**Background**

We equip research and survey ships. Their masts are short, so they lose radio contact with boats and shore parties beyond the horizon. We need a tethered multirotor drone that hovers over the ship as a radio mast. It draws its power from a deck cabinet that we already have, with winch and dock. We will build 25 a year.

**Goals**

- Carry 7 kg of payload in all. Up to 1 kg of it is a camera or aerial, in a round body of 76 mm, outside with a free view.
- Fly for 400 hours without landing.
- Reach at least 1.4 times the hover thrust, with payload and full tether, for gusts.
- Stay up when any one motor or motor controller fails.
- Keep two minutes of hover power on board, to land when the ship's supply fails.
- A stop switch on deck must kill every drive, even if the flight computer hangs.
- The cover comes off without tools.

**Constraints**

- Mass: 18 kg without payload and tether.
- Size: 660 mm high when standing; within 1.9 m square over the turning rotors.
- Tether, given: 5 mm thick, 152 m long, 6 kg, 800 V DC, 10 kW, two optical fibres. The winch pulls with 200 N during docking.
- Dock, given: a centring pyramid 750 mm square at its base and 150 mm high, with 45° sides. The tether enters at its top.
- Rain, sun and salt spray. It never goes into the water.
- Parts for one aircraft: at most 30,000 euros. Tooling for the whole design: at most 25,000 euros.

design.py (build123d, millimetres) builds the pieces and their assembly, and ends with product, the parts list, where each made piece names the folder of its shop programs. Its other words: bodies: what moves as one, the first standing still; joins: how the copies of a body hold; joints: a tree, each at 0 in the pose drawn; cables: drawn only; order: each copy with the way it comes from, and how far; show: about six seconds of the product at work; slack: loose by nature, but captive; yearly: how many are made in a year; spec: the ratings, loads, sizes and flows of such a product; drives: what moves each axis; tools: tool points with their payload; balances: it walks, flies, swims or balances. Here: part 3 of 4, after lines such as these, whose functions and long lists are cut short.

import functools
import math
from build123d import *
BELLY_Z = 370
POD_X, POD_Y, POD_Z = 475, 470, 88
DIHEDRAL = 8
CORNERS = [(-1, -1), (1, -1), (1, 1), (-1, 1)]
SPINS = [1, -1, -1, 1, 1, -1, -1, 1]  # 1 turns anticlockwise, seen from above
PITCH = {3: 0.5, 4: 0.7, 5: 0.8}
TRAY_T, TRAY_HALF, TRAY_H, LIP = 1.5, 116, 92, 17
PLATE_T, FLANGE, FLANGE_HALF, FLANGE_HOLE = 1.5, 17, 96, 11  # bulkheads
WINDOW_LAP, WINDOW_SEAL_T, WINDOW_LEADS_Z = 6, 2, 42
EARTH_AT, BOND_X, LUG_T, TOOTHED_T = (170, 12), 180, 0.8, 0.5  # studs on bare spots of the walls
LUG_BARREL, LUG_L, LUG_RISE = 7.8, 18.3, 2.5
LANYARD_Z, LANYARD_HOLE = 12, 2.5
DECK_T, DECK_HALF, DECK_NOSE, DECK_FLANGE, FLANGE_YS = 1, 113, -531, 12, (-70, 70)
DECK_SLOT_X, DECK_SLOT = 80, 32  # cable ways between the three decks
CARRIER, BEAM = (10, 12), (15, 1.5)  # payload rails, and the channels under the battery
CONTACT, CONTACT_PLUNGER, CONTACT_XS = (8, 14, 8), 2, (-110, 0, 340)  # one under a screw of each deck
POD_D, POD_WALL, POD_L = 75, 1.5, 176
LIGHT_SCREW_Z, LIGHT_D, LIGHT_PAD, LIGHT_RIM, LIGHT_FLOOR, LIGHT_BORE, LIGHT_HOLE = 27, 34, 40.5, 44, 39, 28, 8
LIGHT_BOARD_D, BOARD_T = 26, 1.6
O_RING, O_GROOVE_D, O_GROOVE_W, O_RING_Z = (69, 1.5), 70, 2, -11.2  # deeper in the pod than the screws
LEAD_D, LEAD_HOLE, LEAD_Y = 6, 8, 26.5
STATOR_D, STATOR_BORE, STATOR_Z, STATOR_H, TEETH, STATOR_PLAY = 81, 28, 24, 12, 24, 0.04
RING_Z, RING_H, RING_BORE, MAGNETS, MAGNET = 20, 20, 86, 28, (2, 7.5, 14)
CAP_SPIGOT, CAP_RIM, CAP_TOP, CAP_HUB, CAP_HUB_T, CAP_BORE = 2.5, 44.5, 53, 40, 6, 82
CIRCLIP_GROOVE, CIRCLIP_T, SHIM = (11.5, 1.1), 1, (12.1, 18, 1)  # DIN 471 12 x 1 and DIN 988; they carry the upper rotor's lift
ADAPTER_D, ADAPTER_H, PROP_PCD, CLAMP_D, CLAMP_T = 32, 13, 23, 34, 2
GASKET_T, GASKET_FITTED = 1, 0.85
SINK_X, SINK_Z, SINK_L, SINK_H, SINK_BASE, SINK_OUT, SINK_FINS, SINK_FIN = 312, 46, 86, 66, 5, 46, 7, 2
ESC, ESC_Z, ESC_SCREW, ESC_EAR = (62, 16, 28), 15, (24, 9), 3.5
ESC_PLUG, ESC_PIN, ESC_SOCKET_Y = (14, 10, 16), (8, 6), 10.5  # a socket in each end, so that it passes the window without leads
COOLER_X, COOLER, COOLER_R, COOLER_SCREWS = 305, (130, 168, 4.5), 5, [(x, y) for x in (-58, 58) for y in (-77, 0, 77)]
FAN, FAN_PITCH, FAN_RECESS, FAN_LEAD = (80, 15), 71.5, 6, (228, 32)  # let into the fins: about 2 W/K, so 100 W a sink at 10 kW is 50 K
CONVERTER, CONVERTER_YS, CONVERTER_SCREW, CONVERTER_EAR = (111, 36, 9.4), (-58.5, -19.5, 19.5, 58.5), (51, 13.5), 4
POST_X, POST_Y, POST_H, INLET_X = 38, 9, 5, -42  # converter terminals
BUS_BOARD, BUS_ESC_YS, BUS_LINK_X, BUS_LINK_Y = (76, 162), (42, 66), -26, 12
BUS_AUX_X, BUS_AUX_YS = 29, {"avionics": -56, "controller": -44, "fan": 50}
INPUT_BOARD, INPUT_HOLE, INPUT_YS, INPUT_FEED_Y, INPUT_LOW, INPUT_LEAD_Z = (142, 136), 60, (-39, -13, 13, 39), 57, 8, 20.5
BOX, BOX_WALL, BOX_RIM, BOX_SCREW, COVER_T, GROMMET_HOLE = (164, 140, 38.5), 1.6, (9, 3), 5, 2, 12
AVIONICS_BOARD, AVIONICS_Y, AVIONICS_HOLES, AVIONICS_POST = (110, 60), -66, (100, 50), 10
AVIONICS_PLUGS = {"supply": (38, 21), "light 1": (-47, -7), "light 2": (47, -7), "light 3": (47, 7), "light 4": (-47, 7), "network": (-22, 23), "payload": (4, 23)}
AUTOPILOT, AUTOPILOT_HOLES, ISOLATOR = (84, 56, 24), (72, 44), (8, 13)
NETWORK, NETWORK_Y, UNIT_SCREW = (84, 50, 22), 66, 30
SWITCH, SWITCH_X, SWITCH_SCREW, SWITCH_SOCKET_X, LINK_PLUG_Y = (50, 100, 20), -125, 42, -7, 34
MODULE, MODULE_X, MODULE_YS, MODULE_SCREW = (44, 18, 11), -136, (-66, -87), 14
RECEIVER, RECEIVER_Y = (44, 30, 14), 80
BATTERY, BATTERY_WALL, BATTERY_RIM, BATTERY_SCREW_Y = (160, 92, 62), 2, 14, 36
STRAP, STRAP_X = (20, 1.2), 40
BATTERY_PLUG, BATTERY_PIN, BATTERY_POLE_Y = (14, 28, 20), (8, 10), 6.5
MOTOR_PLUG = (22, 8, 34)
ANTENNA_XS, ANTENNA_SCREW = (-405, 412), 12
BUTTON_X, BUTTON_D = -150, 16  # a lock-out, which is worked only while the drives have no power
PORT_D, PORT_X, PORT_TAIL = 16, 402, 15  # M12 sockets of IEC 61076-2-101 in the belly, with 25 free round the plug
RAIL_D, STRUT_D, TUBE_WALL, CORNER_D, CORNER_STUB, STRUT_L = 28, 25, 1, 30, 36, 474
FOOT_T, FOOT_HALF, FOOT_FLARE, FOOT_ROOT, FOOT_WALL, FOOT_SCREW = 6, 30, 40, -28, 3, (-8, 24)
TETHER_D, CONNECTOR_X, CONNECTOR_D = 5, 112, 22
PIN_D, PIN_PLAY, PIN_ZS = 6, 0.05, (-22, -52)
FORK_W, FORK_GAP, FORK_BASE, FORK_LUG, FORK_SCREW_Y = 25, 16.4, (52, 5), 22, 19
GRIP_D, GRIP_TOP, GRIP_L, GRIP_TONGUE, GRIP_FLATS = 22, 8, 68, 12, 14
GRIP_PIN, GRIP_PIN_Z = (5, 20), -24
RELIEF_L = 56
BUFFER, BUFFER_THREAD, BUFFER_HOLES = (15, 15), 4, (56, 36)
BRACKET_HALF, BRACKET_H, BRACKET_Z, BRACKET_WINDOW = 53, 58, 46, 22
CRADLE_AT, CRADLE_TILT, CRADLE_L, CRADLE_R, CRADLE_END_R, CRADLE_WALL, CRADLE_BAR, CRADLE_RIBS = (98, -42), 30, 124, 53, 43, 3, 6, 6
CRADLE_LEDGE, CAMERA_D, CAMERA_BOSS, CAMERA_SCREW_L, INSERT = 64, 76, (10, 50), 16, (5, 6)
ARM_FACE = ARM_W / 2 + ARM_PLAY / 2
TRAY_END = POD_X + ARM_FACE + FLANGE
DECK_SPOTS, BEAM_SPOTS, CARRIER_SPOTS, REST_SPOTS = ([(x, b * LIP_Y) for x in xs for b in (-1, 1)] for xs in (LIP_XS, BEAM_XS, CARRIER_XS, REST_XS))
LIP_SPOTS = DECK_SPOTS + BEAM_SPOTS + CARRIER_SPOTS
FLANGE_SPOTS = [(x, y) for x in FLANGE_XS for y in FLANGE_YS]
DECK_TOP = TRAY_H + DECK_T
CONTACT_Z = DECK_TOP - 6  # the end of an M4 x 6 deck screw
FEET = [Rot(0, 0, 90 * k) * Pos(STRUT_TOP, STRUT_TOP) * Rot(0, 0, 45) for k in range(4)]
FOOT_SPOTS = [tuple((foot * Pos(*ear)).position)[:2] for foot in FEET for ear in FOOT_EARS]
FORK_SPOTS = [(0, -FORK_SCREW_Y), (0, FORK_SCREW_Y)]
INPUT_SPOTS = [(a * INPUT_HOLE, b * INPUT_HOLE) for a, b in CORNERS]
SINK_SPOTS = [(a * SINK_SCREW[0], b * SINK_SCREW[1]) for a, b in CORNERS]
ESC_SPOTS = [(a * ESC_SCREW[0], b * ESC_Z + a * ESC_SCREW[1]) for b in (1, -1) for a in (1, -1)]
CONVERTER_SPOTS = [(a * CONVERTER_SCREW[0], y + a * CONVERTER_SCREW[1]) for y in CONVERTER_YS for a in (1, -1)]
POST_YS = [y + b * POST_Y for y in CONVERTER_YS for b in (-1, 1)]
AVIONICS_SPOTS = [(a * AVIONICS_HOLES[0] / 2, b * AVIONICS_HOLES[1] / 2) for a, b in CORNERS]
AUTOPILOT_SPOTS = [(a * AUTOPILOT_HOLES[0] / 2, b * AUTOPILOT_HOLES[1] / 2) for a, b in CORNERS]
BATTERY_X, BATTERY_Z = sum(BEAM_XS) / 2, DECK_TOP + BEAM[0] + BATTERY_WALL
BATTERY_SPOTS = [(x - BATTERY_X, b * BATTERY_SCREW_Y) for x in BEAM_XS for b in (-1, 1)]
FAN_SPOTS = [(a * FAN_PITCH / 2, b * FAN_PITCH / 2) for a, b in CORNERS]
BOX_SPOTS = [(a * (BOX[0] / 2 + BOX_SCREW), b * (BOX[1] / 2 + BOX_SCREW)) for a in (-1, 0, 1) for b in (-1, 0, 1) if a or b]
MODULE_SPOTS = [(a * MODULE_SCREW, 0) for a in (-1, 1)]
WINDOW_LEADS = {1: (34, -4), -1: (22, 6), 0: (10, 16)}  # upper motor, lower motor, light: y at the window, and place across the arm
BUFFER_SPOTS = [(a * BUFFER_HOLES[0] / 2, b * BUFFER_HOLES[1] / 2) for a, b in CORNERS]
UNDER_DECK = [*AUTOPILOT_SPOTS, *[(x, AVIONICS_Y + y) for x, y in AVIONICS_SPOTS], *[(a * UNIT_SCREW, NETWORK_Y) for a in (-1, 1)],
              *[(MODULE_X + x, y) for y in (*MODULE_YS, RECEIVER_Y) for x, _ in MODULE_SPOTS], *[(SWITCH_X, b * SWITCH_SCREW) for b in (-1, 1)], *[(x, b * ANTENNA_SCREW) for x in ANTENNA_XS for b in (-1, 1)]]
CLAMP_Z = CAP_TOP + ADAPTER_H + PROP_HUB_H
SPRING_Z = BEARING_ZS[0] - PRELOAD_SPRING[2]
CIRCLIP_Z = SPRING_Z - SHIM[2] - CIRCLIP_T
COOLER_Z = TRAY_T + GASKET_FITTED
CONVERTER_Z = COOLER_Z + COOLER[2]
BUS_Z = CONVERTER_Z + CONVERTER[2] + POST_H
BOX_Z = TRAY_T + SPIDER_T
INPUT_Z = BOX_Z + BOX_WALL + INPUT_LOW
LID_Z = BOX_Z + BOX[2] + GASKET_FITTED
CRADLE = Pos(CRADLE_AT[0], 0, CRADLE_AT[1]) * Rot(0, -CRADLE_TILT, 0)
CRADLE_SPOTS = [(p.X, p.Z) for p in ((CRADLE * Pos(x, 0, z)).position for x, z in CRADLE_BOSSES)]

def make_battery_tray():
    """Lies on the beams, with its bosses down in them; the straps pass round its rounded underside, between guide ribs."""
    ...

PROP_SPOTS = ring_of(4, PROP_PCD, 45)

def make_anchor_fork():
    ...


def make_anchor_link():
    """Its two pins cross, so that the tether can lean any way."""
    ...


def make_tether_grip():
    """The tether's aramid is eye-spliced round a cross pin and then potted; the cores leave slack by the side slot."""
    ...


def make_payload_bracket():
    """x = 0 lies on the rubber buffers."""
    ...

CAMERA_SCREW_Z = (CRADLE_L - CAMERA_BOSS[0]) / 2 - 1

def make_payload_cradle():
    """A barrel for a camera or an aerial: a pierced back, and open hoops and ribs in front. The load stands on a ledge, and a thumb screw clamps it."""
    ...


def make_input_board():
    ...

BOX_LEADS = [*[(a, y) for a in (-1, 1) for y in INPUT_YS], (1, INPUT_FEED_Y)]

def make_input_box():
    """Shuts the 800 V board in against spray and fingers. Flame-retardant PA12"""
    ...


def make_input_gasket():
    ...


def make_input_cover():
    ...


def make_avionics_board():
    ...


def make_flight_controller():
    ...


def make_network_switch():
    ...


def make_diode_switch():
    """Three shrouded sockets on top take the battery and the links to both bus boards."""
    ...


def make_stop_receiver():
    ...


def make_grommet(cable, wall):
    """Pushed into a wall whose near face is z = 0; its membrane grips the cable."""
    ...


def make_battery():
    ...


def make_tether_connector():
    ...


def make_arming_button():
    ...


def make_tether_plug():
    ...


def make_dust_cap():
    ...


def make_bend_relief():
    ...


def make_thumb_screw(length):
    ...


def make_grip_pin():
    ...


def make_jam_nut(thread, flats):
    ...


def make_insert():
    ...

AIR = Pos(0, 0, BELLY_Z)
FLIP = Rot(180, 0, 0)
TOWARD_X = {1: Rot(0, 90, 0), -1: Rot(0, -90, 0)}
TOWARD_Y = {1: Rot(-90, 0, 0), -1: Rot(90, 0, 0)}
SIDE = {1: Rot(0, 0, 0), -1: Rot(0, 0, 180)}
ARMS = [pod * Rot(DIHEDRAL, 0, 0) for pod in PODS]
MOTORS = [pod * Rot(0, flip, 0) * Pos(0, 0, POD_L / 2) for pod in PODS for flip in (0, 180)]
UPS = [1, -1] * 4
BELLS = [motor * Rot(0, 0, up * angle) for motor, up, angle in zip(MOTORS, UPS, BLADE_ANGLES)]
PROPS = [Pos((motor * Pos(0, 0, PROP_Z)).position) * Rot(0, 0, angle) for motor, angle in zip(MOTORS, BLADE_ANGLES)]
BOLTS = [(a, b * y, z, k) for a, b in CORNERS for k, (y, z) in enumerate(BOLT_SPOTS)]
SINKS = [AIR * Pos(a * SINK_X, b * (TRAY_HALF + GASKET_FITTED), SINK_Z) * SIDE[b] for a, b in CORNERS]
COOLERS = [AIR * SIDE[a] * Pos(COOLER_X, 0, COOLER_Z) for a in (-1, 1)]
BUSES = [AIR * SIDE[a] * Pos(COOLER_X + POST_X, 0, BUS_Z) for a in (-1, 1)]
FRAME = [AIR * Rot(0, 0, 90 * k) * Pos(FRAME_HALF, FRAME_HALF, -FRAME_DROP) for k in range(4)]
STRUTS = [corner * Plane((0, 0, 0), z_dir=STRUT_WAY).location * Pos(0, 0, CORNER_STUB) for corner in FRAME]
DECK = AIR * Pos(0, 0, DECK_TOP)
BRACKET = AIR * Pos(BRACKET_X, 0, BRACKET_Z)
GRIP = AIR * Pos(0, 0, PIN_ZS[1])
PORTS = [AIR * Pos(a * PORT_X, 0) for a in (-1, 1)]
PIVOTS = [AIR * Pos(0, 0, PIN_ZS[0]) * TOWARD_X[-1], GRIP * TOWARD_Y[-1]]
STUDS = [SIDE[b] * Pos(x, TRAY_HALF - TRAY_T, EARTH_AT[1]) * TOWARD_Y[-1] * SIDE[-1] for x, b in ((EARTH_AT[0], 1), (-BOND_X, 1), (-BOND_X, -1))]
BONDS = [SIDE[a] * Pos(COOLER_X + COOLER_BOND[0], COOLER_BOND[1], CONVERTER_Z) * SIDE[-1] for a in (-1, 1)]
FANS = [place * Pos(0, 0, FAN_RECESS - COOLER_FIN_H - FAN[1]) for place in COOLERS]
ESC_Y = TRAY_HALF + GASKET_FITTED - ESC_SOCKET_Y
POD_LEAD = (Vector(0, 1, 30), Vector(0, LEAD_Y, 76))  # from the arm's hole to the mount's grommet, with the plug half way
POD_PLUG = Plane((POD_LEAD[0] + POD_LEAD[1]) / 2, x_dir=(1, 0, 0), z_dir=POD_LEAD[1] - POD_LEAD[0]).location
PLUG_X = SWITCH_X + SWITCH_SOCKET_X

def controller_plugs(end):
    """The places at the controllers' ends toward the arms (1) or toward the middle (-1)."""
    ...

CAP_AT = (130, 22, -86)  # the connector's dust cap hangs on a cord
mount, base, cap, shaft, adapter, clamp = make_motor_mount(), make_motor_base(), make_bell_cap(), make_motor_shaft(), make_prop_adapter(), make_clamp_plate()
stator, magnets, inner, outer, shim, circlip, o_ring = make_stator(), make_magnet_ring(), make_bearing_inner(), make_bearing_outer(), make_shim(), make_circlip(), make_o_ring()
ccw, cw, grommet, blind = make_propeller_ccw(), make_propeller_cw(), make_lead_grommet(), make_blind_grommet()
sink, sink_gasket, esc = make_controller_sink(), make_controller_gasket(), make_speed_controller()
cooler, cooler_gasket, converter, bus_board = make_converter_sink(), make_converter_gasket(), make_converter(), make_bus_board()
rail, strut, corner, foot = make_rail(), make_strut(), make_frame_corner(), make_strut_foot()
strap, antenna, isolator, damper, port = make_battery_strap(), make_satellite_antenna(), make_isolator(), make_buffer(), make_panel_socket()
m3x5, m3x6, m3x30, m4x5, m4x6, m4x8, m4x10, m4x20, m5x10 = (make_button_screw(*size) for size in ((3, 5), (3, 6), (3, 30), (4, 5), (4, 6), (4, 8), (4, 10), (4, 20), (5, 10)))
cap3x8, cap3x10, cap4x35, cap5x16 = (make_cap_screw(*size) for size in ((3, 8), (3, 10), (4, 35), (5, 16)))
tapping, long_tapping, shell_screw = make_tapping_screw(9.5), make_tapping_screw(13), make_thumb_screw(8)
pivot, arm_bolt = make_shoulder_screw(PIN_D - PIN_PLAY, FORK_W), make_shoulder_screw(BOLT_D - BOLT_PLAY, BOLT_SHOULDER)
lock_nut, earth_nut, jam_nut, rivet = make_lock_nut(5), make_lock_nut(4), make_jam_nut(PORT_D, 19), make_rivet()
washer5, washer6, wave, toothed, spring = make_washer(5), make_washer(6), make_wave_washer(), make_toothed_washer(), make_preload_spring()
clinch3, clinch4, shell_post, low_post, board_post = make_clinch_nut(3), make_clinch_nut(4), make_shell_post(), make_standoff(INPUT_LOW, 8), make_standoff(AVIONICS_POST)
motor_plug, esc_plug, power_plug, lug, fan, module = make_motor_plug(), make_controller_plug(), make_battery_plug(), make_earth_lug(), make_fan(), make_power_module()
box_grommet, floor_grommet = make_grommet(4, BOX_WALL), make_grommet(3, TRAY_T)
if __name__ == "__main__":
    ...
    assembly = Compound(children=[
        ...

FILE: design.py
        *[bell * Pos(0, 0, SPRING_Z) * spring for bell in BELLS],  # Preload spring
        *[bell * Pos(0, 0, CIRCLIP_Z + CIRCLIP_T) * shim for bell in BELLS],  # Shim
        *[bell * Pos(0, 0, CIRCLIP_Z) * circlip for bell in BELLS],  # Circlip
        *[bell * cap for bell in BELLS],  # Bell cap
        *[bell * Pos(0, 0, RING_Z) * magnets for bell in BELLS],  # Magnet ring
        *[bell * Pos(0, 0, CAP_TOP) * adapter for bell in BELLS],  # Prop adapter
        *[place * ccw for place, spin in zip(PROPS, SPINS) if spin > 0],  # Propeller CCW
        *[place * cw for place, spin in zip(PROPS, SPINS) if spin < 0],  # Propeller CW
        *[bell * Pos(0, 0, CLAMP_Z) * clamp for bell in BELLS],  # Clamp plate
        *[bell * Pos(x, y, CLAMP_Z + CLAMP_T) * cap4x35 for bell in BELLS for x, y in PROP_SPOTS],  # Prop screw
        *[bell * Pos(0, 0, CLAMP_Z + CLAMP_T) * m5x10 for bell in BELLS],  # Shaft screw
        *[place * sink for place in SINKS],  # Controller sink
        *[place * TOWARD_Y[-1] * Pos(0, 0, GASKET_FITTED - GASKET_T) * sink_gasket for place in SINKS],  # Controller gasket
        *[place * Pos(x, SINK_BASE, z) * TOWARD_Y[1] * cap3x10 for place in SINKS for x, z in SINK_SPOTS],  # Sink screw
        *[place * Pos(x, -GASKET_FITTED - TRAY_T, z) * TOWARD_Y[-1] * clinch3 for place in SINKS for x, z in SINK_SPOTS],  # Sink nut
        *[place * Pos(0, 0, b * ESC_Z) * esc for place in SINKS for b in (1, -1)],  # Speed controller
        *[place * Pos(x, -ESC_EAR, z) * TOWARD_Y[-1] * cap3x8 for place in SINKS for x, z in ESC_SPOTS],  # Controller screw
        *[place * esc_plug for place in controller_plugs(1)],  # Controller plug
        *[place * esc_plug for place in controller_plugs(-1)],  # Supply plug
        *[place * cooler for place in COOLERS],  # Converter sink
        *[place * Pos(0, 0, -GASKET_FITTED) * cooler_gasket for place in COOLERS],  # Converter gasket
        *[place * Pos(x, y, -COOLER_Z) * FLIP * m3x6 for place in COOLERS for x, y in COOLER_SCREWS],  # Floor screw
        *[place * fan for place in FANS],  # Fan
        *[place * Pos(x, y) * FLIP * m3x30 for place in FANS for x, y in FAN_SPOTS],  # Fan screw
        *[AIR * SIDE[a] * Pos(*FAN_LEAD) * FLIP * floor_grommet for a in (-1, 1)],  # Floor grommet
        *[place * Pos(0, y, COOLER[2]) * converter for place in COOLERS for y in CONVERTER_YS],  # Converter
        *[place * Pos(x, y, COOLER[2] + CONVERTER_EAR) * cap3x8 for place in COOLERS for x, y in CONVERTER_SPOTS],  # Converter screw
        *[place * bus_board for place in BUSES],  # Bus board
        *[place * Pos(0, y, BOARD_T) * wave for place in BUSES for y in POST_YS],  # Terminal washer
        *[place * Pos(0, y, BOARD_T + 0.5) * m4x8 for place in BUSES for y in POST_YS],  # Terminal screw
        AIR * Pos(0, 0, BOX_Z) * make_input_box(),  # Input box-1
        *[AIR * Pos(a * (BOX[0] / 2 + BOX_WALL), y, BOX_Z + INPUT_LEAD_Z) * TOWARD_X[a] * box_grommet for a, y in BOX_LEADS[:-1]],  # Box grommet
        AIR * Pos(BOX[0] / 2 + BOX_WALL, INPUT_FEED_Y, BOX_Z + INPUT_LEAD_Z) * TOWARD_X[1] * make_grommet(6, BOX_WALL),  # Feed grommet-1
        *[AIR * Pos(x, y, INPUT_Z - INPUT_LOW) * low_post for x, y in INPUT_SPOTS],  # Input standoff
        AIR * Pos(0, 0, INPUT_Z) * make_input_board(),  # Input board-1
        *[AIR * Pos(x, y, INPUT_Z + BOARD_T) * m3x6 for x, y in INPUT_SPOTS],  # Input screw
        AIR * Pos(0, 0, BOX_Z + BOX[2]) * make_input_gasket(),  # Input gasket-1
        AIR * Pos(0, 0, LID_Z) * make_input_cover(),  # Input cover-1
        *[AIR * Pos(x, y, LID_Z + COVER_T) * tapping for x, y in BOX_SPOTS],  # Cover screw
        *[DECK * Pos(x, y, -DECK_T) * FLIP * m3x5 for x, y in UNDER_DECK],  # Unit screw
        *[DECK * Pos(x, y) * isolator for x, y in AUTOPILOT_SPOTS],  # Isolator
        DECK * Pos(0, 0, ISOLATOR[1]) * make_flight_controller(),  # Flight controller-1
        *[DECK * Pos(x, y, ISOLATOR[1] + 2) * m3x6 for x, y in AUTOPILOT_SPOTS],  # Isolator screw
        *[DECK * Pos(x, AVIONICS_Y + y) * board_post for x, y in AVIONICS_SPOTS],  # Board standoff
        DECK * Pos(0, AVIONICS_Y, AVIONICS_POST) * make_avionics_board(),  # Avionics board-1
        *[DECK * Pos(x, AVIONICS_Y + y, AVIONICS_POST + BOARD_T) * m3x6 for x, y in AVIONICS_SPOTS],  # Board screw
        DECK * Pos(0, NETWORK_Y) * make_network_switch(),  # Network switch-1
        DECK * Pos(SWITCH_X, 0) * make_diode_switch(),  # Diode switch-1
        *[DECK * Pos(MODULE_X, y) * module for y in MODULE_YS],  # Power module
        DECK * Pos(MODULE_X, RECEIVER_Y) * make_stop_receiver(),  # Stop receiver-1
        *[DECK * Pos(x, 0) * antenna for x in ANTENNA_XS],  # Satellite antenna
        DECK * Pos(BATTERY_X, 0, BEAM[0]) * make_battery_tray(),  # Battery tray-1
        *[DECK * Pos(BATTERY_X + x, y, -DECK_T) * FLIP * tapping for x, y in BATTERY_SPOTS],  # Battery tray screw
        AIR * Pos(BATTERY_X, 0, BATTERY_Z) * make_battery(),  # Battery-1
        DECK * Pos(PLUG_X, 0, SWITCH[2]) * power_plug,  # Battery plug-1
        *[DECK * Pos(PLUG_X, -a * LINK_PLUG_Y, SWITCH[2]) * power_plug for a in (-1, 1)],  # Link plug
        *[DECK * Pos(BATTERY_X + a * STRAP_X, 0, BEAM[0]) * strap for a in (-1, 1)],  # Battery strap
        AIR * Pos(CONNECTOR_X, 0) * make_tether_connector(),  # Tether connector-1
        AIR * Pos(CONNECTOR_X, 0, TRAY_T) * make_jam_nut(CONNECTOR_D, 27),  # Connector nut-1
        AIR * Pos(CONNECTOR_X, 0) * make_tether_plug(),  # Tether plug-1
        AIR * Pos(*CAP_AT) * make_dust_cap(),  # Dust cap-1
        AIR * Pos(BUTTON_X, 0) * make_arming_button(),  # Arming button-1
        *[place * port for place in PORTS],  # Panel socket
        *[place * Pos(0, 0, TRAY_T) * jam_nut for place in PORTS],  # Panel nut
        AIR * Pos(BUTTON_X, 0, TRAY_T) * jam_nut,  # Button nut-1
        *[place * corner for place in FRAME],  # Frame corner

        *[place * TOWARD_X[-1] * Pos(0, 0, CORNER_STUB) * rail for place in FRAME],  # Rail
        *[place * strut for place in STRUTS],  # Strut
        *[AIR * place * foot for place in FEET],  # Strut foot
        *[AIR * Pos(x, y, -FOOT_T) * FLIP * cap5x16 for x, y in FOOT_SPOTS],  # Foot screw
        AIR * make_anchor_fork(),  # Anchor fork-1
        *[AIR * Pos(x, y, -FORK_BASE[1]) * FLIP * cap5x16 for x, y in FORK_SPOTS],  # Fork screw
        AIR * Pos(0, 0, PIN_ZS[0]) * make_anchor_link(),  # Anchor link-1
        GRIP * make_tether_grip(),  # Tether grip-1
        GRIP * Pos(0, -GRIP_PIN[1] / 2, GRIP_PIN_Z) * TOWARD_Y[1] * make_grip_pin(),  # Grip pin-1
        GRIP * Pos(0, 0, -GRIP_L) * make_bend_relief(),  # Bend relief-1
        *[place * Pos(0, 0, FORK_W / 2) * pivot for place in PIVOTS],  # Pivot screw
        *[place * Pos(0, 0, -FORK_W / 2) * FLIP * lock_nut for place in PIVOTS],  # Pivot nut
        *[BRACKET * Pos(0, y, z) * TOWARD_X[-1] * damper for y, z in BUFFER_SPOTS],  # Buffer
        *[BRACKET * Pos(-BUFFER[1] - PLATE_T, y, z) * TOWARD_X[-1] * m4x5 for y, z in BUFFER_SPOTS],  # Buffer screw
        *[BRACKET * Pos(PLATE_T, y, z) * TOWARD_X[1] * m4x5 for y, z in BUFFER_SPOTS],  # Buffer screw
        BRACKET * make_payload_bracket(),  # Payload bracket-1
        BRACKET * CRADLE * make_payload_cradle(),  # Payload cradle-1
        BRACKET * CRADLE * Pos(0, CAMERA_BOSS[1], CAMERA_SCREW_Z) * TOWARD_Y[1] * make_insert(),  # Cradle insert-1
        BRACKET * CRADLE * Pos(0, CAMERA_D / 2 + CAMERA_SCREW_L, CAMERA_SCREW_Z) * TOWARD_Y[1] * make_thumb_screw(CAMERA_SCREW_L),  # Camera screw-1
        *[BRACKET * Pos(x, b * (BRACKET_HALF + PLATE_T), z) * TOWARD_Y[b] * tapping for b in (-1, 1) for x, z in CRADLE_SPOTS],  # Cradle screw
    ])


# ---------------------------------------------------------------- The product
def copies(name, count, first=1):
    return [f"{name}-{k}" for k in range(first, first + count)]


def share(name, each, owner):
    """The copies that belong to one motor, arm or sink, counted from 1."""
    return copies(name, each, each * (owner - 1) + 1)


def at(x, y, z):
    return [x, y, BELLY_Z + z]


def made(folder, material, finish):
    return {"folder": folder, "material": material, "finish": finish}


def bought(name, material, finish, grams, *threads, **more):
    return {"bought": name, "material": material, "finish": finish, "grams": grams, **({"threads": list(threads)} if threads else {}), **more}


def thread(d, start, end, male=False, pitch=None):
    return {"male": male, "d": d, "pitch": pitch or PITCH[d], "from": list(start), "to": list(end)}


def tapped(spots, depth=7):
    return [thread(3, (x, y, 0), (x, y, depth)) for x, y in spots]


def standard(name, finish="stainless steel"):
    return {"bought": name, "finish": finish}


def put(names, way=None, travel=30):
    step = {"put": [names] if isinstance(names, str) else names}
    return {**step, "from": [round(v, 5) for v in way], "travel": travel} if way is not None else step


def along(place, x, y, z):
    """A direction of a placed piece, in the product's frame."""
    return tuple((place * Pos(x, y, z)).position - place.position)


def lead(d, finish, *corners, bodies=("frame", "frame")):
    """A cable through its corners, each rounded to a little over three diameters."""
    points = [Vector(*at(*c)) for c in corners]
    ways = [(b - a).normalized() for a, b in zip(points, points[1:])]
    stations = [(points[0], ways[0])]
    for point, u, v in zip(points[1:], ways, ways[1:]):
        back = 3.3 * d * math.tan(math.radians(u.get_angle(v)) / 2)
        stations += [(point - u * back, u), (point + v * back, v)]
    stations.append((points[-1], ways[-1]))
    stations = [s for s, after in zip(stations, [*stations[1:], None]) if after is None or (after[0] - s[0]).dot(s[1]) > 0.5]
    return {"d": d, "finish": finish, "through": [[bodies[k > 1], [round(v, 2) for v in p], [round(v, 3) for v in way]] for k, (p, way) in enumerate(stations)]}


def in_arm(a, b, across, y, high):
    """A point inside an arm, off its middle line."""
    return (a * (POD_X + across), b * y, POD_Z - (POD_Y - y) * math.tan(math.radians(DIHEDRAL)) + high)


def corner_cables(k, a, b):
    """Supply, motor, signal and light leads of one corner."""
    def mirrored(*points):
        return [(a * x, b * y, z) for x, y, z in points]
    y, inlet, outlet, face = ESC_Y, SINK_X - ESC[0] / 2 - ESC_PLUG[2], SINK_X + ESC[0] / 2 + ESC_PLUG[2], TRAY_HALF + GASKET_FITTED - ESC[1]
    edge, top, high, low = COOLER_X + POST_X - BUS_BOARD[0] / 2 + 4, BUS_Z + BOARD_T + 4, SINK_Z + ESC_Z, SINK_Z - ESC_Z
    plug = AVIONICS_PLUGS[f"light {k}"]
    px, py, board_top = plug[0], AVIONICS_Y + plug[1], DECK_TOP + AVIONICS_POST + BOARD_T
    yield lead(5, "red rubber", *mirrored((edge, BUS_ESC_YS[0], top), (285, BUS_ESC_YS[0], top), (226, BUS_ESC_YS[0], high), (226, y, high), (inlet, y, high)))
    yield lead(5, "red rubber", *mirrored((edge, BUS_ESC_YS[1], top), (244, BUS_ESC_YS[1], low), (244, y, low), (inlet, y, low)))
    for up, z, turn in ((1, high, 424), (-1, low, 402)):
        way, across = WINDOW_LEADS[up]
        near, far = ((POD_PLUG * Pos(0, 0, end * MOTOR_PLUG[2] / 2)).position for end in (-1, 1))
        first, near, far, last, stator = mirrored(*[(POD_X, POD_Y + p.Y, POD_Z + up * p.Z) for p in (POD_LEAD[0], near, far, POD_LEAD[1], Vector(0, LEAD_Y, POD_L / 2 + STATOR_Z - 3))])
        yield lead(LEAD_D, "black rubber", *mirrored((outlet, y, z), (outlet + 15, y, z), (turn, way, WINDOW_LEADS_Z), (POD_X + across, way, WINDOW_LEADS_Z)),
                   in_arm(a, b, across, 100, 12), in_arm(a, b, 0, POD_Y - 5, 7 * up), first, near)
        yield lead(LEAD_D, "black rubber", far, last, stator)
    yield lead(3, "yellow rubber", *mirrored((AUTOPILOT[0] / 2, 14, 113), (DECK_SLOT_X - 8, 14, 113), (DECK_SLOT_X - 8, 14, 80), (130, 14, 80), (300, 78, 80), (300, 78, high), (300, face, high)))
    yield lead(3, "yellow rubber", *mirrored((322, face, high), (322, face - 16, high), (322, face - 16, low + 4), (322, face, low + 4)))
    way, across = WINDOW_LEADS[0]
    yield lead(3, "grey rubber", (px, py, board_top), (px, py, 126), (a * (DECK_SLOT_X + 8), py, 126), (a * (DECK_SLOT_X + 8), py, 84),
               *mirrored((190, 58, 84), (370, 24, 84), (420, way, WINDOW_LEADS_Z), (POD_X + across, way, WINDOW_LEADS_Z), (POD_X + across, 55, WINDOW_LEADS_Z)), in_arm(a, b, across, POD_Y - 30, 12),
               *mirrored((POD_X + across - 4, POD_Y + 4, POD_Z + 2), (POD_X, POD_Y + 22, POD_Z), (POD_X, POD_Y + LIGHT_FLOOR, POD_Z)))


def tether_cables():
    """The tether and its way to the converters, the earth leads and the lanyard."""
    def barrel(place):
        return tuple((place * Pos(LUG_L, 0, TOOTHED_T + LUG_RISE)).position)
    grip, outlet, inlet, terminal = PIN_ZS[1], BOX_Z + INPUT_LEAD_Z, CONVERTER_Z + CONVERTER[2] + 4, INPUT_BOARD[0] / 2 - 4
    yield {"d": TETHER_D, "finish": "#f0643c rubber", "through": [["tether grip", at(0, 0, grip - 45), [0, 0, -1]], ["tether grip", at(0, 0, grip - GRIP_L - RELIEF_L), [0, 0, -1]], ["frame", [0, 0, 0], [0, 0, -1]]]}
    yield {"d": 6, "finish": "black rubber", "through": [["tether grip", at(0, 0, grip - 45), [0, 0, 1]], ["tether grip", at(-20, 0, grip - 26), [-1, 0, 0]], ["tether link", at(-62, 10, -120), [0, 0.2, -1]],
                                                         ["tether link", at(10, 26, -176), [1, 0, 0]], ["frame", at(98, 12, -112), [0.45, -0.2, 1]], ["frame", at(CONNECTOR_X, 0, -44), [0, 0, 1]]]}
    yield lead(1.2, "black rubber", (CONNECTOR_X + 14, 4, -3), (CONNECTOR_X + 19, 14, -40), (CAP_AT[0], CAP_AT[1], -70), CAP_AT)
    yield lead(6, "orange rubber", (CONNECTOR_X + 4, 0, 20), (CONNECTOR_X + 4, 0, 50), (160, 0, 50), (160, INPUT_FEED_Y, 40), (115, INPUT_FEED_Y, outlet), (32, INPUT_FEED_Y, outlet))
    for a in (-1, 1):
        for start, end in zip(INPUT_YS, CONVERTER_YS):
            yield lead(4, "orange rubber", (a * terminal, start, outlet), (a * 135, start, outlet), (a * 200, end, inlet), (a * (COOLER_X + INLET_X - 6), end, inlet))
    x, y, z = barrel(STUDS[0])
    yield lead(3, "#9ab820 rubber", (CONNECTOR_X - 2, 6, 20), (CONNECTOR_X - 2, 6, 44), (CONNECTOR_X + 14, 80, 44), (CONNECTOR_X + 14, y, z), (x, y, z))
    for bond, stud in zip(BONDS, STUDS[1:]):
        start, end = barrel(bond), barrel(stud)
        yield lead(3, "#9ab820 rubber", start, *[((start[0] + end[0]) / 2, y, z) for _, y, z in (start, end)], end)
    yield lead(3, "blue rubber", (CONNECTOR_X - 6, 0, 20), (CONNECTOR_X - 6, 0, 58), (DECK_SLOT_X + 6, 5, 72), (DECK_SLOT_X + 6, 5, 104), (DECK_SLOT_X + 6, NETWORK_Y, 104), (NETWORK[0] / 2, NETWORK_Y, 104))
    yield lead(3, "blue rubber", (CONNECTOR_X - 2, -7, 20), (CONNECTOR_X - 2, -7, 58), (70, -7, 58), (-DECK_SLOT_X - 6, RECEIVER_Y + 8, 58), (-DECK_SLOT_X - 6, RECEIVER_Y + 8, 100), (MODULE_X + RECEIVER[0] / 2, RECEIVER_Y + 8, 100))
    back = (BRACKET * CRADLE * Pos(5 - CRADLE_R, 0, 0)).position
    yield {"d": 2, "finish": "black plastic", "through": [["frame", at(POD_X + ARM_FACE - 3, 0, LANYARD_Z), [1, 0, 0]], ["frame", at(TRAY_END, 0, LANYARD_Z - 2), [1, 0, -0.3]], ["frame", at(TRAY_END + 10, 0, -14), [0, 0, -1]],
                                                          ["frame", at(TRAY_END + 28, 0, -32), [1, 0, 0]], ["frame", [round(v, 2) for v in back], [0.87, 0, 0.5]]]}


def supply_cables():
    """The battery and its links, and what the bus boards feed besides the drives."""
    def aux(a, name, z):
        return (a * (bus_x + BUS_AUX_X), a * BUS_AUX_YS[name], z)
    bus_top, bus_x, plug_top, slot = BUS_Z + BOARD_T, COOLER_X + POST_X, DECK_TOP + SWITCH[2] + BATTERY_PLUG[2], -DECK_SLOT_X - 6
    end, pack_top, controller_top = BATTERY_X + BATTERY[0] / 2, BATTERY_Z + BATTERY[2], DECK_TOP + ISOLATOR[1] + AUTOPILOT[2] - 8
    for b, colour in ((1, "red rubber"), (-1, "black rubber")):
        y = b * BATTERY_POLE_Y
        yield lead(8, colour, (end - 12, y, pack_top), (end - 12, y, pack_top + 28), (PLUG_X, y, pack_top + 28), (PLUG_X, y, plug_top))
        for a in (-1, 1):
            y, pad = a * (b * BATTERY_POLE_Y - LINK_PLUG_Y), a * b * BUS_LINK_Y
            yield lead(8, colour, (PLUG_X, y, plug_top), (PLUG_X, y, plug_top + 28), (2 - DECK_SLOT_X, y, plug_top + 28), (2 - DECK_SLOT_X, y, 66), (a * 175, y, 66),
                       (a * 280, pad, bus_top + 5), (a * (bus_x + BUS_LINK_X), pad, bus_top + 5))
    yield lead(4, "white rubber", (end, 20, 134), (end + 20, 20, 134), (end + 20, 20, 103), (SWITCH_X - SWITCH[0] / 2, 20, 103))
    for a, y, x in zip((1, -1), MODULE_YS, (-36, -28)):
        yield lead(3, "red rubber", aux(a, "controller", bus_top), aux(a, "controller", 76), (slot, y, 76), (slot, y, 99), (MODULE_X + MODULE[0] / 2, y, 99))
        yield lead(3, "grey rubber", (MODULE_X + 12, y, DECK_TOP + MODULE[2]), (MODULE_X + 12, y, 140), (x, y, 140), (x, -8, 140), (x, -8, controller_top))
        yield lead(3, "red rubber", aux(a, "fan", bus_top), aux(a, "fan", 50), *[(a * x, a * FAN_LEAD[1], z) for x, z in ((FAN_LEAD[0] + 50, 50), (FAN_LEAD[0], 50), (FAN_LEAD[0], -16), (COOLER_X - FAN[0] / 2, -16))])
    x, y = AVIONICS_PLUGS["supply"][0], AVIONICS_Y + AVIONICS_PLUGS["supply"][1]
    yield lead(4, "red rubber", aux(1, "avionics", bus_top), aux(1, "avionics", 72), (DECK_SLOT_X, y, 72), (DECK_SLOT_X, y, 134), (x, y, 134), (x, y, DECK_TOP + AVIONICS_POST + BOARD_T))


def signal_cables():
    def plug(name, z):
        return (AVIONICS_PLUGS[name][0], AVIONICS_Y + AVIONICS_PLUGS[name][1], z)
    board_top, controller_top, network_top = DECK_TOP + AVIONICS_POST + BOARD_T, DECK_TOP + ISOLATOR[1] + AUTOPILOT[2] - 8, DECK_TOP + NETWORK[2]
    x, y, switch = AVIONICS_PLUGS["network"][0], NETWORK_Y - 21, SWITCH_X + SWITCH[0] / 2
    yield lead(3, "grey rubber", plug("network", board_top), plug("network", 146), (x, y, 146), (x, y, network_top))
    yield lead(3, "blue rubber", (28, 8, controller_top), (28, 8, 136), (28, y, 136), (28, y, network_top))
    yield lead(3, "grey rubber", plug("payload", board_top), plug("payload", 144), (DECK_SLOT_X + 10, -26, 144), (DECK_SLOT_X + 10, -26, 76), (PORT_X, -3, 76), (PORT_X, -3, PORT_TAIL))
    for a, y in ((1, 3), (-1, 0)):
        yield lead(3, "blue rubber", *[(a * x, NETWORK_Y + 14, z) for x, z in ((NETWORK[0] / 2, 104), (DECK_SLOT_X - 6, 104), (DECK_SLOT_X - 6, 72))], (a * 250, 26, 72), (a * PORT_X, y, 72), (a * PORT_X, y, PORT_TAIL))
    yield lead(3, "grey rubber", (-AUTOPILOT[0] / 2, -3, 113), (-DECK_SLOT_X, -3, 113), (-DECK_SLOT_X, -3, 76), (BUTTON_X, -3, 76), (BUTTON_X, -3, 24))
    yield lead(3, "grey rubber", (BUTTON_X, 3, 24), (BUTTON_X, 3, 72), (-DECK_SLOT_X - 6, 3, 72), (-DECK_SLOT_X - 6, 3, 103), (switch, 3, 103))
    yield lead(3, "grey rubber", (MODULE_X, RECEIVER_Y - RECEIVER[1] / 2, 100), (MODULE_X, SWITCH[1] / 2, 100))
    wall, level = TRAY_HALF - TRAY_T, CONTACT_Z - CONTACT_PLUNGER - CONTACT[2] / 2
    for start, end in zip(CONTACT_XS, CONTACT_XS[1:]):
        yield lead(3, "grey rubber", (start + CONTACT[0] / 2, wall - CONTACT[1] / 2, level), (end - CONTACT[0] / 2, wall - CONTACT[1] / 2, level))
    yield lead(3, "grey rubber", (CONTACT_XS[1], wall - CONTACT[1], level), (CONTACT_XS[1], 85, level), (DECK_SLOT_X - 1, 5, 66), (DECK_SLOT_X - 1, 5, 113), (AUTOPILOT[0] / 2, 5, 113))
    yield lead(3, "yellow rubber", (switch, -8.5, 108), (-DECK_SLOT_X, -8.5, 108), (-60, -8.5, 113), (-AUTOPILOT[0] / 2, -8.5, 113))
    yield lead(3, "black rubber", (AUTOPILOT[0] / 2, -5, 116), (DECK_SLOT_X - 6, -5, 116), (DECK_SLOT_X - 6, -5, 88), (352, -5, 88), (376, 0, 98), (ANTENNA_XS[1] - 17, 0, 98))
    yield lead(3, "black rubber", (-28, 8, controller_top), (-28, 8, 134), (-56, 57, 134), (-130, 57, 134), (-180, 57, 110), (-372, 57, 110), (-372, 0, 97), (ANTENNA_XS[0] + 17, 0, 97))


UP, DOWN = (0, 0, 1), (0, 0, -1)
ROTORS = [f"{end} {level} rotor" for end in ("nose left", "tail left", "tail right", "nose right") for level in ("upper", "lower")]
PROP_NAMES = [f"Propeller {'CCW' if spin > 0 else 'CW'}-{SPINS[:k + 1].count(spin)}" for k, spin in enumerate(SPINS)]


def motor_steps(n):
    """One motor, built on the bench and screwed to its mount. The upper bearing is pressed on by its inner ring, and everything after it slides:
    the bell is lowered on a guide rod, the spring seats both outer rings while their compound sets, and the bell is trim-balanced with putty."""
    out, back = (0, 0, UPS[n - 1]), (0, 0, -UPS[n - 1])
    lower, upper = (list(pair) for pair in zip(share("Bearing outer ring", 2, n), share("Bearing inner ring", 2, n)))
    return [{"group": f"bell {n}", "steps": [put(f"Bell cap-{n}"), put(f"Motor shaft-{n}", back, 50), put(upper, back, 50), put(f"Magnet ring-{n}", back)]},
            {"group": f"motor {n}", "steps": [put(f"Motor base-{n}"), put(f"Stator-{n}", out), put(f"@bell {n}", out, 50), put(lower, back, 20),
                                              *[put(f"{name}-{n}", back, 10) for name in ("Preload spring", "Shim", "Circlip")], put(f"Motor mount-{n}", back, 15), put(share("Motor screw", 4, n), back),
                                              put([f"O-ring-{n}", f"Lead grommet-{n}", *([f"Blind grommet-{(n + 1) // 2}"] if UPS[n - 1] > 0 else [])], back, 20)]}]


def corner_steps(k, a, b):
    """One arm with its pod, light and motors. The leads are threaded bare, and their crimped contacts then snap into the plugs."""
    steps = [put(f"Pod tube-{k}"), put(f"Pod socket-{k}", UP, 130), put(f"Light housing-{k}", (0, b, 0)), put(share("Light screw", 2, k), (0, b, 0)),
             put(f"Arm-{k}", along(ARMS[k - 1], 0, -1, 0), 70), *[put(name, along(ARMS[k - 1], 0, 0, up), 72) for name, up in zip(share("Lock screw", 2, k), UPS)],
             put(share("Arm sleeve", 2, k), (a, 0, 0), 60), put(f"Arm bush-{k}", along(ARMS[k - 1], 0, -1, 0), 15), put(f"Light board-{k}", (0, b, 0)), put(f"Light dome-{k}", (0, b, 0))]
    for n in (2 * k - 1, 2 * k):
        steps += [put(f"Motor plug-{n}", (0, 0, UPS[n - 1]), 60), put(f"@motor {n}", (0, 0, UPS[n - 1])),
                  *[put(name, along(MOTORS[n - 1] * Rot(0, 0, 45 + 90 * j), 1, 0, 0), 15) for j, name in enumerate(share("Mount screw", 4, n))]]
    return [*motor_steps(2 * k - 1), *motor_steps(2 * k), {"group": f"arm {k}", "steps": steps}]


def end_steps(j, a):
    """The nose or the tail. Its outer bulkhead is bolted up against the arms' sleeves, and only then are its rivet holes drilled out with the floor's."""
    arms = [(k, b) for k, (side, b) in enumerate(CORNERS, 1) if side == a]
    rivets = share("Rivet", 8, j)
    yield {"group": f"inner bulkhead {j}", "steps": [put(f"Inner bulkhead-{j}"), put(flange_nuts(j)[:2], DOWN, 10), put(f"Window seal-{j}", (-a, 0, 0), 25)]}
    yield put(f"@inner bulkhead {j}", UP, 100)
    yield put(rivets[:4], DOWN, 15)
    for k, b in arms:
        yield put(f"Arm brace-{k}", (0, b, 0), 50)
        yield put(copies("Rivet", 2, 15 + 2 * k), (0, b, 0), 15)
        yield from corner_steps(k, a, b)
    steps = [put(f"Outer bulkhead-{j}"), put(flange_nuts(j)[2:], DOWN, 10), *([put(copies("Buffer", 4), (1, 0, 0)), put(copies("Buffer screw", 4), (-1, 0, 0), 15)] if a > 0 else [])]
    for k, _ in arms:
        steps += [put(share("Bolt washer", 2, k), (a, 0, 0)), put(share("Arm bolt", 2, k), (a, 0, 0), 75), put(f"@arm {k}", (-a, 0, 0), 70)]
    yield {"group": f"arms {j}", "steps": steps}
    yield put(f"@arms {j}", (a, 0, 0), 100)
    for k, b in arms:
        yield from ({"put": [name], "path": [[-a * 25, 0, 0], [0, 0, 90]]} for name in (f"Bolt washer-{len(BOLTS) + k}", f"Arm washer-{2 * k - 1}", f"Arm nut-{2 * k - 1}"))
        yield from ({"put": [f"{name}-{2 * k}"], "path": [[-a * 12, 0, 0], [0, b * 50, 0]]} for name in ("Arm washer", "Arm nut"))
    yield put(rivets[4:], DOWN, 15)


def flange_nuts(j):
    return copies("Deck nut", 4, len(LIP_SPOTS) + 4 * j - 3)


def order():
    yield put("Tray-1")
    for k, (a, b) in enumerate(CORNERS, 1):
        yield {"put": [f"Shell post-{k}", *share("Sink nut", 4, k)], "path": [[0, -b * 30, 0], [0, 0, 90]]}
    yield put(copies("Deck nut", len(LIP_SPOTS)), DOWN, 10)
    yield {"put": ["Spider-1"], "path": [[0, 0, 2], [660, 0, 0]]}
    for k, b in enumerate((1, 1, -1), 1):
        yield put(f"Earth screw-{k}", (0, b, 0), 15)
        yield from ({"put": [f"{name}-{k}"], "path": [[0, -b * 30, 0], [0, 0, 90]]} for name in ("Toothed washer", "Earth lug", "Earth nut"))
    yield from ({"put": [name], "path": [[0, -30, 0], [0, 0, 90]]} for name in copies("Deck contact", len(CONTACT_XS)))
    yield put("Anchor fork-1", DOWN)
    yield put(copies("Fork screw", 2), DOWN)
    yield put(["Tether connector-1", "Arming button-1", *copies("Panel socket", 2), *copies("Floor grommet", 2)], DOWN)
    yield put(["Connector nut-1", "Button nut-1", *copies("Panel nut", 2)], UP)
    for j, a in enumerate((-1, 1), 1):
        yield from end_steps(j, a)
    for k, (a, b) in enumerate(CORNERS, 1):
        yield {"group": f"controllers {k}", "steps": [put(f"Controller sink-{k}"), put(share("Speed controller", 2, k), (0, -b, 0)), put(share("Controller screw", 4, k), (0, -b, 0)),
                                                     put(f"Controller gasket-{k}", (0, -b, 0))]}
        yield put(f"@controllers {k}", (0, b, 0))
        yield put(share("Sink screw", 4, k), (0, b, 0), 60)
    for k in (1, 2):
        yield {"group": f"converters {k}", "steps": [put(f"Converter sink-{k}"), put(share("Converter", 4, k), UP), put(share("Converter screw", 8, k), UP), put(f"Converter gasket-{k}", DOWN),
                                                    put(f"Toothed washer-{k + 3}", UP), put(f"Earth lug-{k + 3}", UP), put(f"Bond screw-{k}", UP),
                                                    put(f"Bus board-{k}", UP), put(share("Terminal washer", 8, k), UP), put(share("Terminal screw", 8, k), UP)]}
        yield put(f"@converters {k}", UP, 120)
        yield put(share("Floor screw", 6, k), DOWN, 15)
        yield put(f"Fan-{k}", DOWN)
        yield put(share("Fan screw", 4, k), DOWN, 40)
    for k, (a, b) in enumerate(CORNERS, 1):
        yield from ({"put": share(name, 2, k), "path": [[a * end * 8, 0, 0], [0, -b * 16, 0], [0, 0, 100]]} for name, end in (("Controller plug", 1), ("Supply plug", -1)))
    yield {"group": "input box", "steps": [put("Input box-1"), put(share("Box grommet", 4, 1), (-1, 0, 0), 10), put([*share("Box grommet", 4, 2), "Feed grommet-1"], (1, 0, 0), 10)]}
    for names in ("@input box", copies("Input standoff", 4), "Input board-1", copies("Input screw", 4), "Input gasket-1", "Input cover-1", copies("Cover screw", len(BOX_SPOTS))):
        yield put(names, UP, 100)
    yield {"group": "far rail", "steps": [put("Rail-1"), put("Frame corner-1", (1, 0, 0), 50), put("Frame corner-2", (-1, 0, 0), 50)]}
    yield {"group": "landing frame", "steps": [put("Rail-3"), put("Frame corner-3", (-1, 0, 0), 50), put("Frame corner-4", (1, 0, 0), 50), put(["Rail-2", "Rail-4"], (0, 1, 0), 50), put("@far rail", (0, 1, 0), 50),
                                               *[put(f"{name}-{k}", along(place, 0, 0, 1), 45) for k, place in enumerate(STRUTS, 1) for name in ("Strut", "Strut foot")]]}
    yield put("@landing frame", DOWN, 60)
    yield put(copies("Foot screw", 8), DOWN, 20)
    screws = copies("Unit screw", len(UNDER_DECK))
    yield {"group": "nose deck", "steps": [put("Nose deck-1"), put("Deck trim-1", (1, 0, 0)),
                                           put(["Diode switch-1", *copies("Power module", 2), "Stop receiver-1", "Satellite antenna-1", *copies("Battery beam", 2)], UP), put("Battery tray-1", UP),
                                           put([*screws[10:20], *copies("Battery tray screw", 4)], DOWN), put("Battery-1", UP), {"put": copies("Battery strap", 2), "in_place": "threaded"}]}
    yield {"group": "avionics deck", "steps": [put("Avionics deck-1"), put([*copies("Isolator", 4), *copies("Board standoff", 4), "Network switch-1"], UP), put(screws[:10], DOWN),
                                               put(["Flight controller-1", "Avionics board-1"], UP), put([*copies("Isolator screw", 4), *copies("Board screw", 4)], UP)]}
    yield {"group": "tail deck", "steps": [put("Tail deck-1"), put("Deck trim-2", (-1, 0, 0)), put(["Satellite antenna-2", "Tail seal-1"], UP), put(screws[20:], DOWN)]}
    yield from (put(name, UP) for name in ("@nose deck", "@tail deck", "@avionics deck"))
    yield put(copies("Payload rail", 2), UP)
    yield put([*copies("Deck screw", len(DECK_SPOTS + FLANGE_SPOTS)), *copies("Beam screw", 4), *copies("Payload rail screw", 4), "Battery plug-1", *copies("Link plug", 2)], UP)
    yield put("Payload bracket-1", (1, 0, 0))
    yield put(copies("Buffer screw", 4, 5), (1, 0, 0))
    yield {"group": "cradle", "steps": [put("Payload cradle-1"), put("Cradle insert-1", (0, 1, 0), 10)]}
    yield put("@cradle", (1, 0, 0), 130)
    yield put("Camera screw-1", (0, 1, 0), 20)
    for k, b in enumerate((-1, 1), 1):
        yield put(share("Cradle screw", 2, k), (0, b, 0), 15)
        yield put(f"Shell seal-{k}", (0, b, 0), 15)
    yield {"group": "shell", "steps": [put("Shell-1"), put("Vent strip-1", (0, 1, 0)), put("Vent membrane-1", (0, 1, 0)), put("Tail cap-1", (1, 0, -0.2)), put("Louvre filter-1", (-1, 0, 0)),
                                       put(copies("Shell rest", 4)[::2], (0, 1, 0)), put(copies("Shell rest", 4)[1::2], (0, -1, 0))]}
    yield put("@shell", UP, 180)
    for k, (a, b) in enumerate(CORNERS, 1):
        yield put(f"Shell screw-{k}", (0, b, 0), 20)
    for n, up in enumerate(UPS, 1):
        for names in (f"Prop adapter-{n}", PROP_NAMES[n - 1], f"Clamp plate-{n}", [*share("Prop screw", 4, n), f"Shaft screw-{n}"]):
            yield put(names, (0, 0, up), 45)
    yield put("Anchor link-1", DOWN)
    yield put("Pivot screw-1", (-1, 0, 0), 40)
    yield put("Pivot nut-1", (1, 0, 0), 15)
    yield {"group": "grip", "steps": [put("Tether grip-1"), put("Grip pin-1", (0, 1, 0))]}
    yield put("@grip", DOWN)
    yield put("Pivot screw-2", (0, -1, 0), 40)
    yield put("Pivot nut-2", (0, 1, 0), 15)
    yield put(["Bend relief-1", "Tether plug-1", "Dust cap-1"], DOWN, 20)


def joins():
    yield from ([name, "Shell-1", "glue"] for name in ("Tail cap-1", "Vent strip-1", *copies("Shell rest", 4)))
    yield from (["Vent membrane-1", "Vent strip-1", "glue"], ["Louvre filter-1", "Tail cap-1", "glue"], ["Tail seal-1", "Tail deck-1", "glue"])
    yield from ([name, "Tray-1", "glue"] for name in copies("Shell seal", 2) + copies("Deck contact", len(CONTACT_XS)))
    yield from ([name, "Tray-1", "press"] for name in copies("Shell post", 4) + copies("Sink nut", 16) + copies("Deck nut", len(LIP_SPOTS)) + copies("Floor grommet", 2))
    yield from ([name, "Input box-1", "press"] for name in (*copies("Box grommet", 8), "Feed grommet-1"))
    yield from (["Deck trim-1", "Nose deck-1", "glue"], ["Deck trim-2", "Tail deck-1", "glue"], ["Grip pin-1", "Tether grip-1", "press"], ["Cradle insert-1", "Payload cradle-1", "press"])
    # A plug's sprung contacts hold it, and it pulls out by hand
    yield from ([name, "Diode switch-1", "press"] for name in ("Battery plug-1", *copies("Link plug", 2)))
    yield from ([f"{name}-{n}", f"Speed controller-{n}", "press"] for name in ("Controller plug", "Supply plug") for n in range(1, 9))
    for j in (1, 2):
        yield [f"Window seal-{j}", f"Inner bulkhead-{j}", "glue"]
        yield from ([nut, f"{side} bulkhead-{j}", "press"] for nut, side in zip(flange_nuts(j), ("Inner", "Inner", "Outer", "Outer")))
    for k in range(1, 5):
        pairs = [("Pod socket", "Pod tube"), ("Arm", "Pod socket"), ("Arm bush", "Arm"), ("Light board", "Light housing"), ("Light dome", "Light housing"), ("Strut", "Frame corner"), ("Strut", "Strut foot"), ("Rail", "Frame corner")]
        yield from ([f"{one}-{k}", f"{other}-{k}", "glue"] for one, other in pairs)
        yield [f"Rail-{k}", f"Frame corner-{k % 4 + 1}", "glue"]
        yield [f"Light housing-{k}", f"Pod tube-{k}", "glue"]  # a bed of sealant that peels off; the screws hold it
        yield from ([name, f"Arm-{k}", "glue"] for name in share("Arm sleeve", 2, k))
        yield [f"Blind grommet-{k}", f"Motor mount-{2 * k - 1}", "press"]
    for n in range(1, 9):
        yield from ([f"Stator-{n}", f"Motor base-{n}", "glue"], [f"Magnet ring-{n}", f"Bell cap-{n}", "glue"], [f"Motor shaft-{n}", f"Bell cap-{n}", "press"], [f"Lead grommet-{n}", f"Motor mount-{n}", "press"])
        yield from ([name, f"Motor base-{n}", "glue"] for name in share("Bearing outer ring", 2, n))
        yield [f"Bearing inner ring-{2 * n}", f"Motor shaft-{n}", "press"]
        yield from ([name, f"Motor mount-{n}", "glue"] for name in share("Mount screw", 4, n))  # thread sealant, which keeps the pod dry
        yield [f"Shaft screw-{n}", f"Motor shaft-{n}", "glue"]  # thread locker, as on every screw in a metal thread that has no lock nut
        yield from ([name, f"Bell cap-{n}", "glue"] for name in share("Prop screw", 4, n))
        yield from ([name, f"Motor base-{n}", "glue"] for name in share("Motor screw", 4, n))
    # Thread locker of a grade that hand tools undo, on the short screws of decks, converter sinks and metal units
    decks = [*copies("Deck screw", len(DECK_SPOTS)), *copies("Beam screw", 4), *copies("Payload rail screw", 4), *copies("Deck screw", len(FLANGE_SPOTS), len(DECK_SPOTS) + 1)]
    units = ["Network switch-1", *copies("Power module", 2), "Stop receiver-1", "Diode switch-1"]
    yield from ([name, f"Deck nut-{k}", "glue"] for k, name in enumerate(decks, 1))
    yield from ([name, f"Converter sink-{k}", "glue"] for k in (1, 2) for name in share("Floor screw", len(COOLER_SCREWS), k))
    yield from ([name, unit, "glue"] for k, unit in enumerate(units, 5) for name in share("Unit screw", 2, k))


def spin(turns):
    return {name: 360 * turns for name in ROTORS}


BAR, SHEET, CAST, NYLON = "aluminium 6061-T6", "aluminium 5052-H32", "aluminium A356", "PA12"
CARBON, BLACK, BRIGHT, DYED = "#1c1d20 paint", "#1a1a1c plastic", "#dfe2e6 aluminium", "#17181a anodised aluminium"
MOTOR_KIT = "frameless outrunner motor 8112, 100 KV, 50 V, 30 A, 1250 W"
HYBRID = "hybrid connector M22, 1000 V 16 A, two poles, earth and two fibres, IP68"
POWER_PLUG = "keyed, shrouded two-pole plug with 8 mm contacts, 250 A, anti-spark"

product = {
    "name": "Tethered eight-rotor relay aircraft",
    "yearly": 25,
    "pieces": {
        "Shell": made("shell", "ASA", "#eef0f4 plastic"),
        "Tail cap": made("tail_cap", NYLON, BLACK),
        "Vent strip": made("vent_strip", NYLON, "#55585e plastic"),
        "Shell seal": made("shell_seal", "foam", "black foam"),
        "Shell rest": made("shell_rest", NYLON, BLACK),
        "Tray": made("tray", SHEET, CARBON),
        "Inner bulkhead": made("inner_bulkhead", SHEET, CARBON),
        "Outer bulkhead": made("outer_bulkhead", SHEET, CARBON),
        "Window seal": made("window_seal", "rubber EPDM", "black rubber"),
        "Arm brace": made("arm_brace", SHEET, "#45474b paint"),
        "Spider": made("spider", BAR, BRIGHT),
        "Nose deck": made("nose_deck", SHEET, DYED),
        "Avionics deck": made("avionics_deck", SHEET, DYED),
        "Tail deck": made("tail_deck", SHEET, DYED),
        "Payload rail": made("payload_rail", BAR, BRIGHT),
        "Battery tray": made("battery_tray", NYLON, BLACK),
        "Battery beam": made("battery_beam", "aluminium 6063-T6", BRIGHT),
        "Arm": made("arm", BAR, "#2b2d31 paint"),
        "Arm sleeve": made("arm_sleeve", BAR, BRIGHT),
        "Arm bush": made("arm_bush", NYLON, BLACK),
        "Pod tube": made("pod_tube", BAR, CARBON),
        "Pod socket": made("pod_socket", NYLON, BLACK),
        "Light housing": made("light_housing", NYLON, BLACK),
        "Light board": made("light_board", "FR4", "white"),
        "Light dome": made("light_dome", "acrylic", "#d8ced0 plastic"),
        "Motor mount": made("motor_mount", BAR, BRIGHT),
        "Motor base": made("motor_base", BAR, BRIGHT),
        "Bell cap": made("bell_cap", BAR, BRIGHT),
        "Motor shaft": made("motor_shaft", "stainless steel 316", "stainless steel"),
        "Prop adapter": made("prop_adapter", BAR, DYED),
        "Clamp plate": made("clamp_plate", SHEET, DYED),
        "Controller sink": made("controller_sink", "aluminium 6063-T6", "#e07a28 anodised aluminium"),
        "Controller gasket": made("controller_gasket", "rubber EPDM", "black rubber"),
        "Converter sink": made("converter_sink", BAR, DYED),
        "Converter gasket": made("converter_gasket", "rubber EPDM", "black rubber"),
        "Input board": made("input_board", "FR4", "green"),
        "Input box": made("input_box", NYLON, BLACK),
        "Input gasket": made("input_gasket", "rubber EPDM", "black rubber"),
        "Input cover": made("input_cover", "PC V0", "clear"),
        "Bus board": made("bus_board", "FR4", "green"),
        "Avionics board": made("avionics_board", "FR4", "green"),
        "Rail": made("rail", BAR, CARBON),
        "Strut": made("strut", BAR, CARBON),
        "Frame corner": made("frame_corner", CAST, CARBON),
        "Strut foot": made("strut_foot", CAST, CARBON),
        "Anchor fork": made("anchor_fork", BAR, BRIGHT),
        "Anchor link": made("anchor_link", BAR, BRIGHT),
        "Tether grip": made("tether_grip", BAR, DYED),
        "Payload bracket": made("payload_bracket", SHEET, CARBON),
        "Payload cradle": made("payload_cradle", NYLON, BLACK),
        "Stator": bought(MOTOR_KIT, "electrical steel and copper", "copper", 190),
        "Magnet ring": bought(MOTOR_KIT, "steel and NdFeB", "#101012 paint", 100),
        "Propeller CCW": bought("carbon propeller 29 x 9.5, anticlockwise", "carbon fibre", BLACK, 105),
        "Propeller CW": bought("carbon propeller 29 x 9.5, clockwise", "carbon fibre", BLACK, 105),
        "Bearing outer ring": standard("BEARING 6901"),
        "Bearing inner ring": standard("BEARING 6901"),
        "Shim": bought("shim ring 12 x 18 x 1, steel, DIN 988", "stainless steel 316", "stainless steel", 1.1),
        "Preload spring": bought("crest-to-crest wave spring 12.4 x 16, 5 free, 90 N at 2.5", "stainless spring steel 301", "stainless steel", 0.6),
        "Circlip": bought("shaft circlip DIN 471 12 x 1, groove 11.5 x 1.1", "stainless spring steel 301", "stainless steel", 0.5, flexible=True),
        "O-ring": standard(f"ORING {O_RING[0]}x{O_RING[1]}", "black rubber"),
        "Lead grommet": bought("rubber grommet with one flange, 6 mm cable, 8 mm hole", "rubber EPDM", "black rubber", 0.2),
        "Blind grommet": bought("blind rubber grommet with one flange, 8 mm hole", "rubber EPDM", "black rubber", 0.3),
        "Deck trim": bought("rubber edge channel for 1 mm sheet, self-adhesive, 180 long", "rubber EPDM", "black rubber", 2.5),
        "Box grommet": bought("push-in membrane grommet IP67 for a 12 mm hole, 4 mm cable", "rubber EPDM", "black rubber", 0.8),
        "Feed grommet": bought("push-in membrane grommet IP67 for a 12 mm hole, 6 mm cable", "rubber EPDM", "black rubber", 0.8),
        "Floor grommet": bought("push-in membrane grommet IP67 for a 12 mm hole, 3 mm cable", "rubber EPDM", "black rubber", 0.8),
        "Vent membrane": bought("self-adhesive vent membrane on a polyester backing, 123 x 10", "PET", "white plastic", 0.3),
        "Louvre filter": bought("water-repellent filter mat 150 x 106 x 3", "foam", "black foam", 2),
        "Tail seal": bought("self-adhesive EPDM foam tape 10 x 3, 222 long", "foam", "black foam", 1),
        "Motor plug": bought("keyed three-pole plug and socket with snap-in crimp contacts, 30 A", "PA6", "#e0b020 plastic", 9),
        "Controller plug": bought("keyed three-pole plug with snap-in crimp contacts, 30 A", "PA6", "#e0b020 plastic", 4),
        "Supply plug": bought("keyed two-pole plug, 40 A", "PA6", "#e0b020 plastic", 4),
        **{name: bought(POWER_PLUG, "PA6", BLACK, 25) for name in ("Battery plug", "Link plug")},

        "Earth lug": bought("insulated ring terminal M4 for 2.5 mm2 wire", "copper", "tin", 0.8),
        "Deck contact": bought("sealed long-stroke detector switch, normally open, 30 V 0.1 A", "PBT-GF30", BLACK, 2),
        "Toothed washer": bought("toothed lock washer DIN 6798 A M4", "stainless spring steel 301", "stainless steel", 0.1),
        "Speed controller": bought("brushless speed controller 60 V 60 A, CAN, potted, with sockets", "aluminium", "#30343a paint", 50),
        "Converter": bought("bus converter 800 V to 50 V, 35 A, 98%, with filter", "aluminium", "#2458a8 paint", 145,
                            *[thread(4, (POST_X, b * POST_Y, CONVERTER[2] + POST_H), (POST_X, b * POST_Y, CONVERTER[2] + POST_H - 8)) for b in (-1, 1)]),
        "Fan": bought("fan 80 x 80 x 15, 48 V 6 W, IP68, with finger guard", "PBT-GF30", BLACK, 60),
        "Power module": bought("potted supply for a flight controller, 60 V in, 5 V 3 A out", "aluminium", "#30343a paint", 14, *tapped(MODULE_SPOTS)),
        "Stop receiver": bought("emergency-stop receiver for fibre and radio, 60 V 1 W, with a latching relay", "aluminium", "#e0c020 paint", 35, *tapped(MODULE_SPOTS)),
        "Flight controller": bought("flight controller 5 V 3 W, two supply inputs, three inertial units, two barometers, CAN and Ethernet", "aluminium", "#c8641e paint", 90),
        "Network switch": bought("fibre converter and Ethernet switch 12 V 4 W", "aluminium", "#70747a paint", 90, *tapped([(a * UNIT_SCREW, 0) for a in (-1, 1)])),
        "Diode switch": bought("ideal-diode battery switch 60 V 300 A, with fuse, enable input, balancing charger and CAN monitor", "aluminium", "#a02820 paint", 140, *tapped([(0, b * SWITCH_SCREW) for b in (-1, 1)])),
        "Battery": bought("lithium battery 12S 44.4 V 6 Ah 45C, with 300 A protection board, thermistor and balance lead", "lithium polymer", "#30508c plastic", 1600),
        "Battery strap": bought("hook-and-loop strap 20 x 400", "fabric", "#d05020 fabric", 8, flexible=True),
        "Satellite antenna": bought("GNSS receiver and compass on a mast with brass inserts, 5 V 0.5 W, CAN", "ABS", "#d8d8d8 plastic", 45, *tapped([(0, b * ANTENNA_SCREW) for b in (-1, 1)])),
        "Isolator": bought("silicone-gel isolator 8 x 13 M3, 0.4 N/mm, two tapped holes", "silicone", "blue rubber", 1.5, thread(3, (0, 0, 0), (0, 0, 4.6)), thread(3, (0, 0, ISOLATOR[1]), (0, 0, ISOLATOR[1] - 4.6))),
        "Buffer": bought("rubber buffer mount 15 x 15 M4, two tapped holes", "rubber", "black rubber", 7, thread(4, (0, 0, 0), (0, 0, BUFFER_THREAD)), thread(4, (0, 0, BUFFER[1]), (0, 0, BUFFER[1] - BUFFER_THREAD))),
        "Tether connector": bought(HYBRID + ", touch-proof receptacle", "aluminium", CARBON, 30, thread(CONNECTOR_D, (0, 0, 0), (0, 0, 20), True, 1), thread(18, (0, 0, -3), (0, 0, -14), True, 1)),
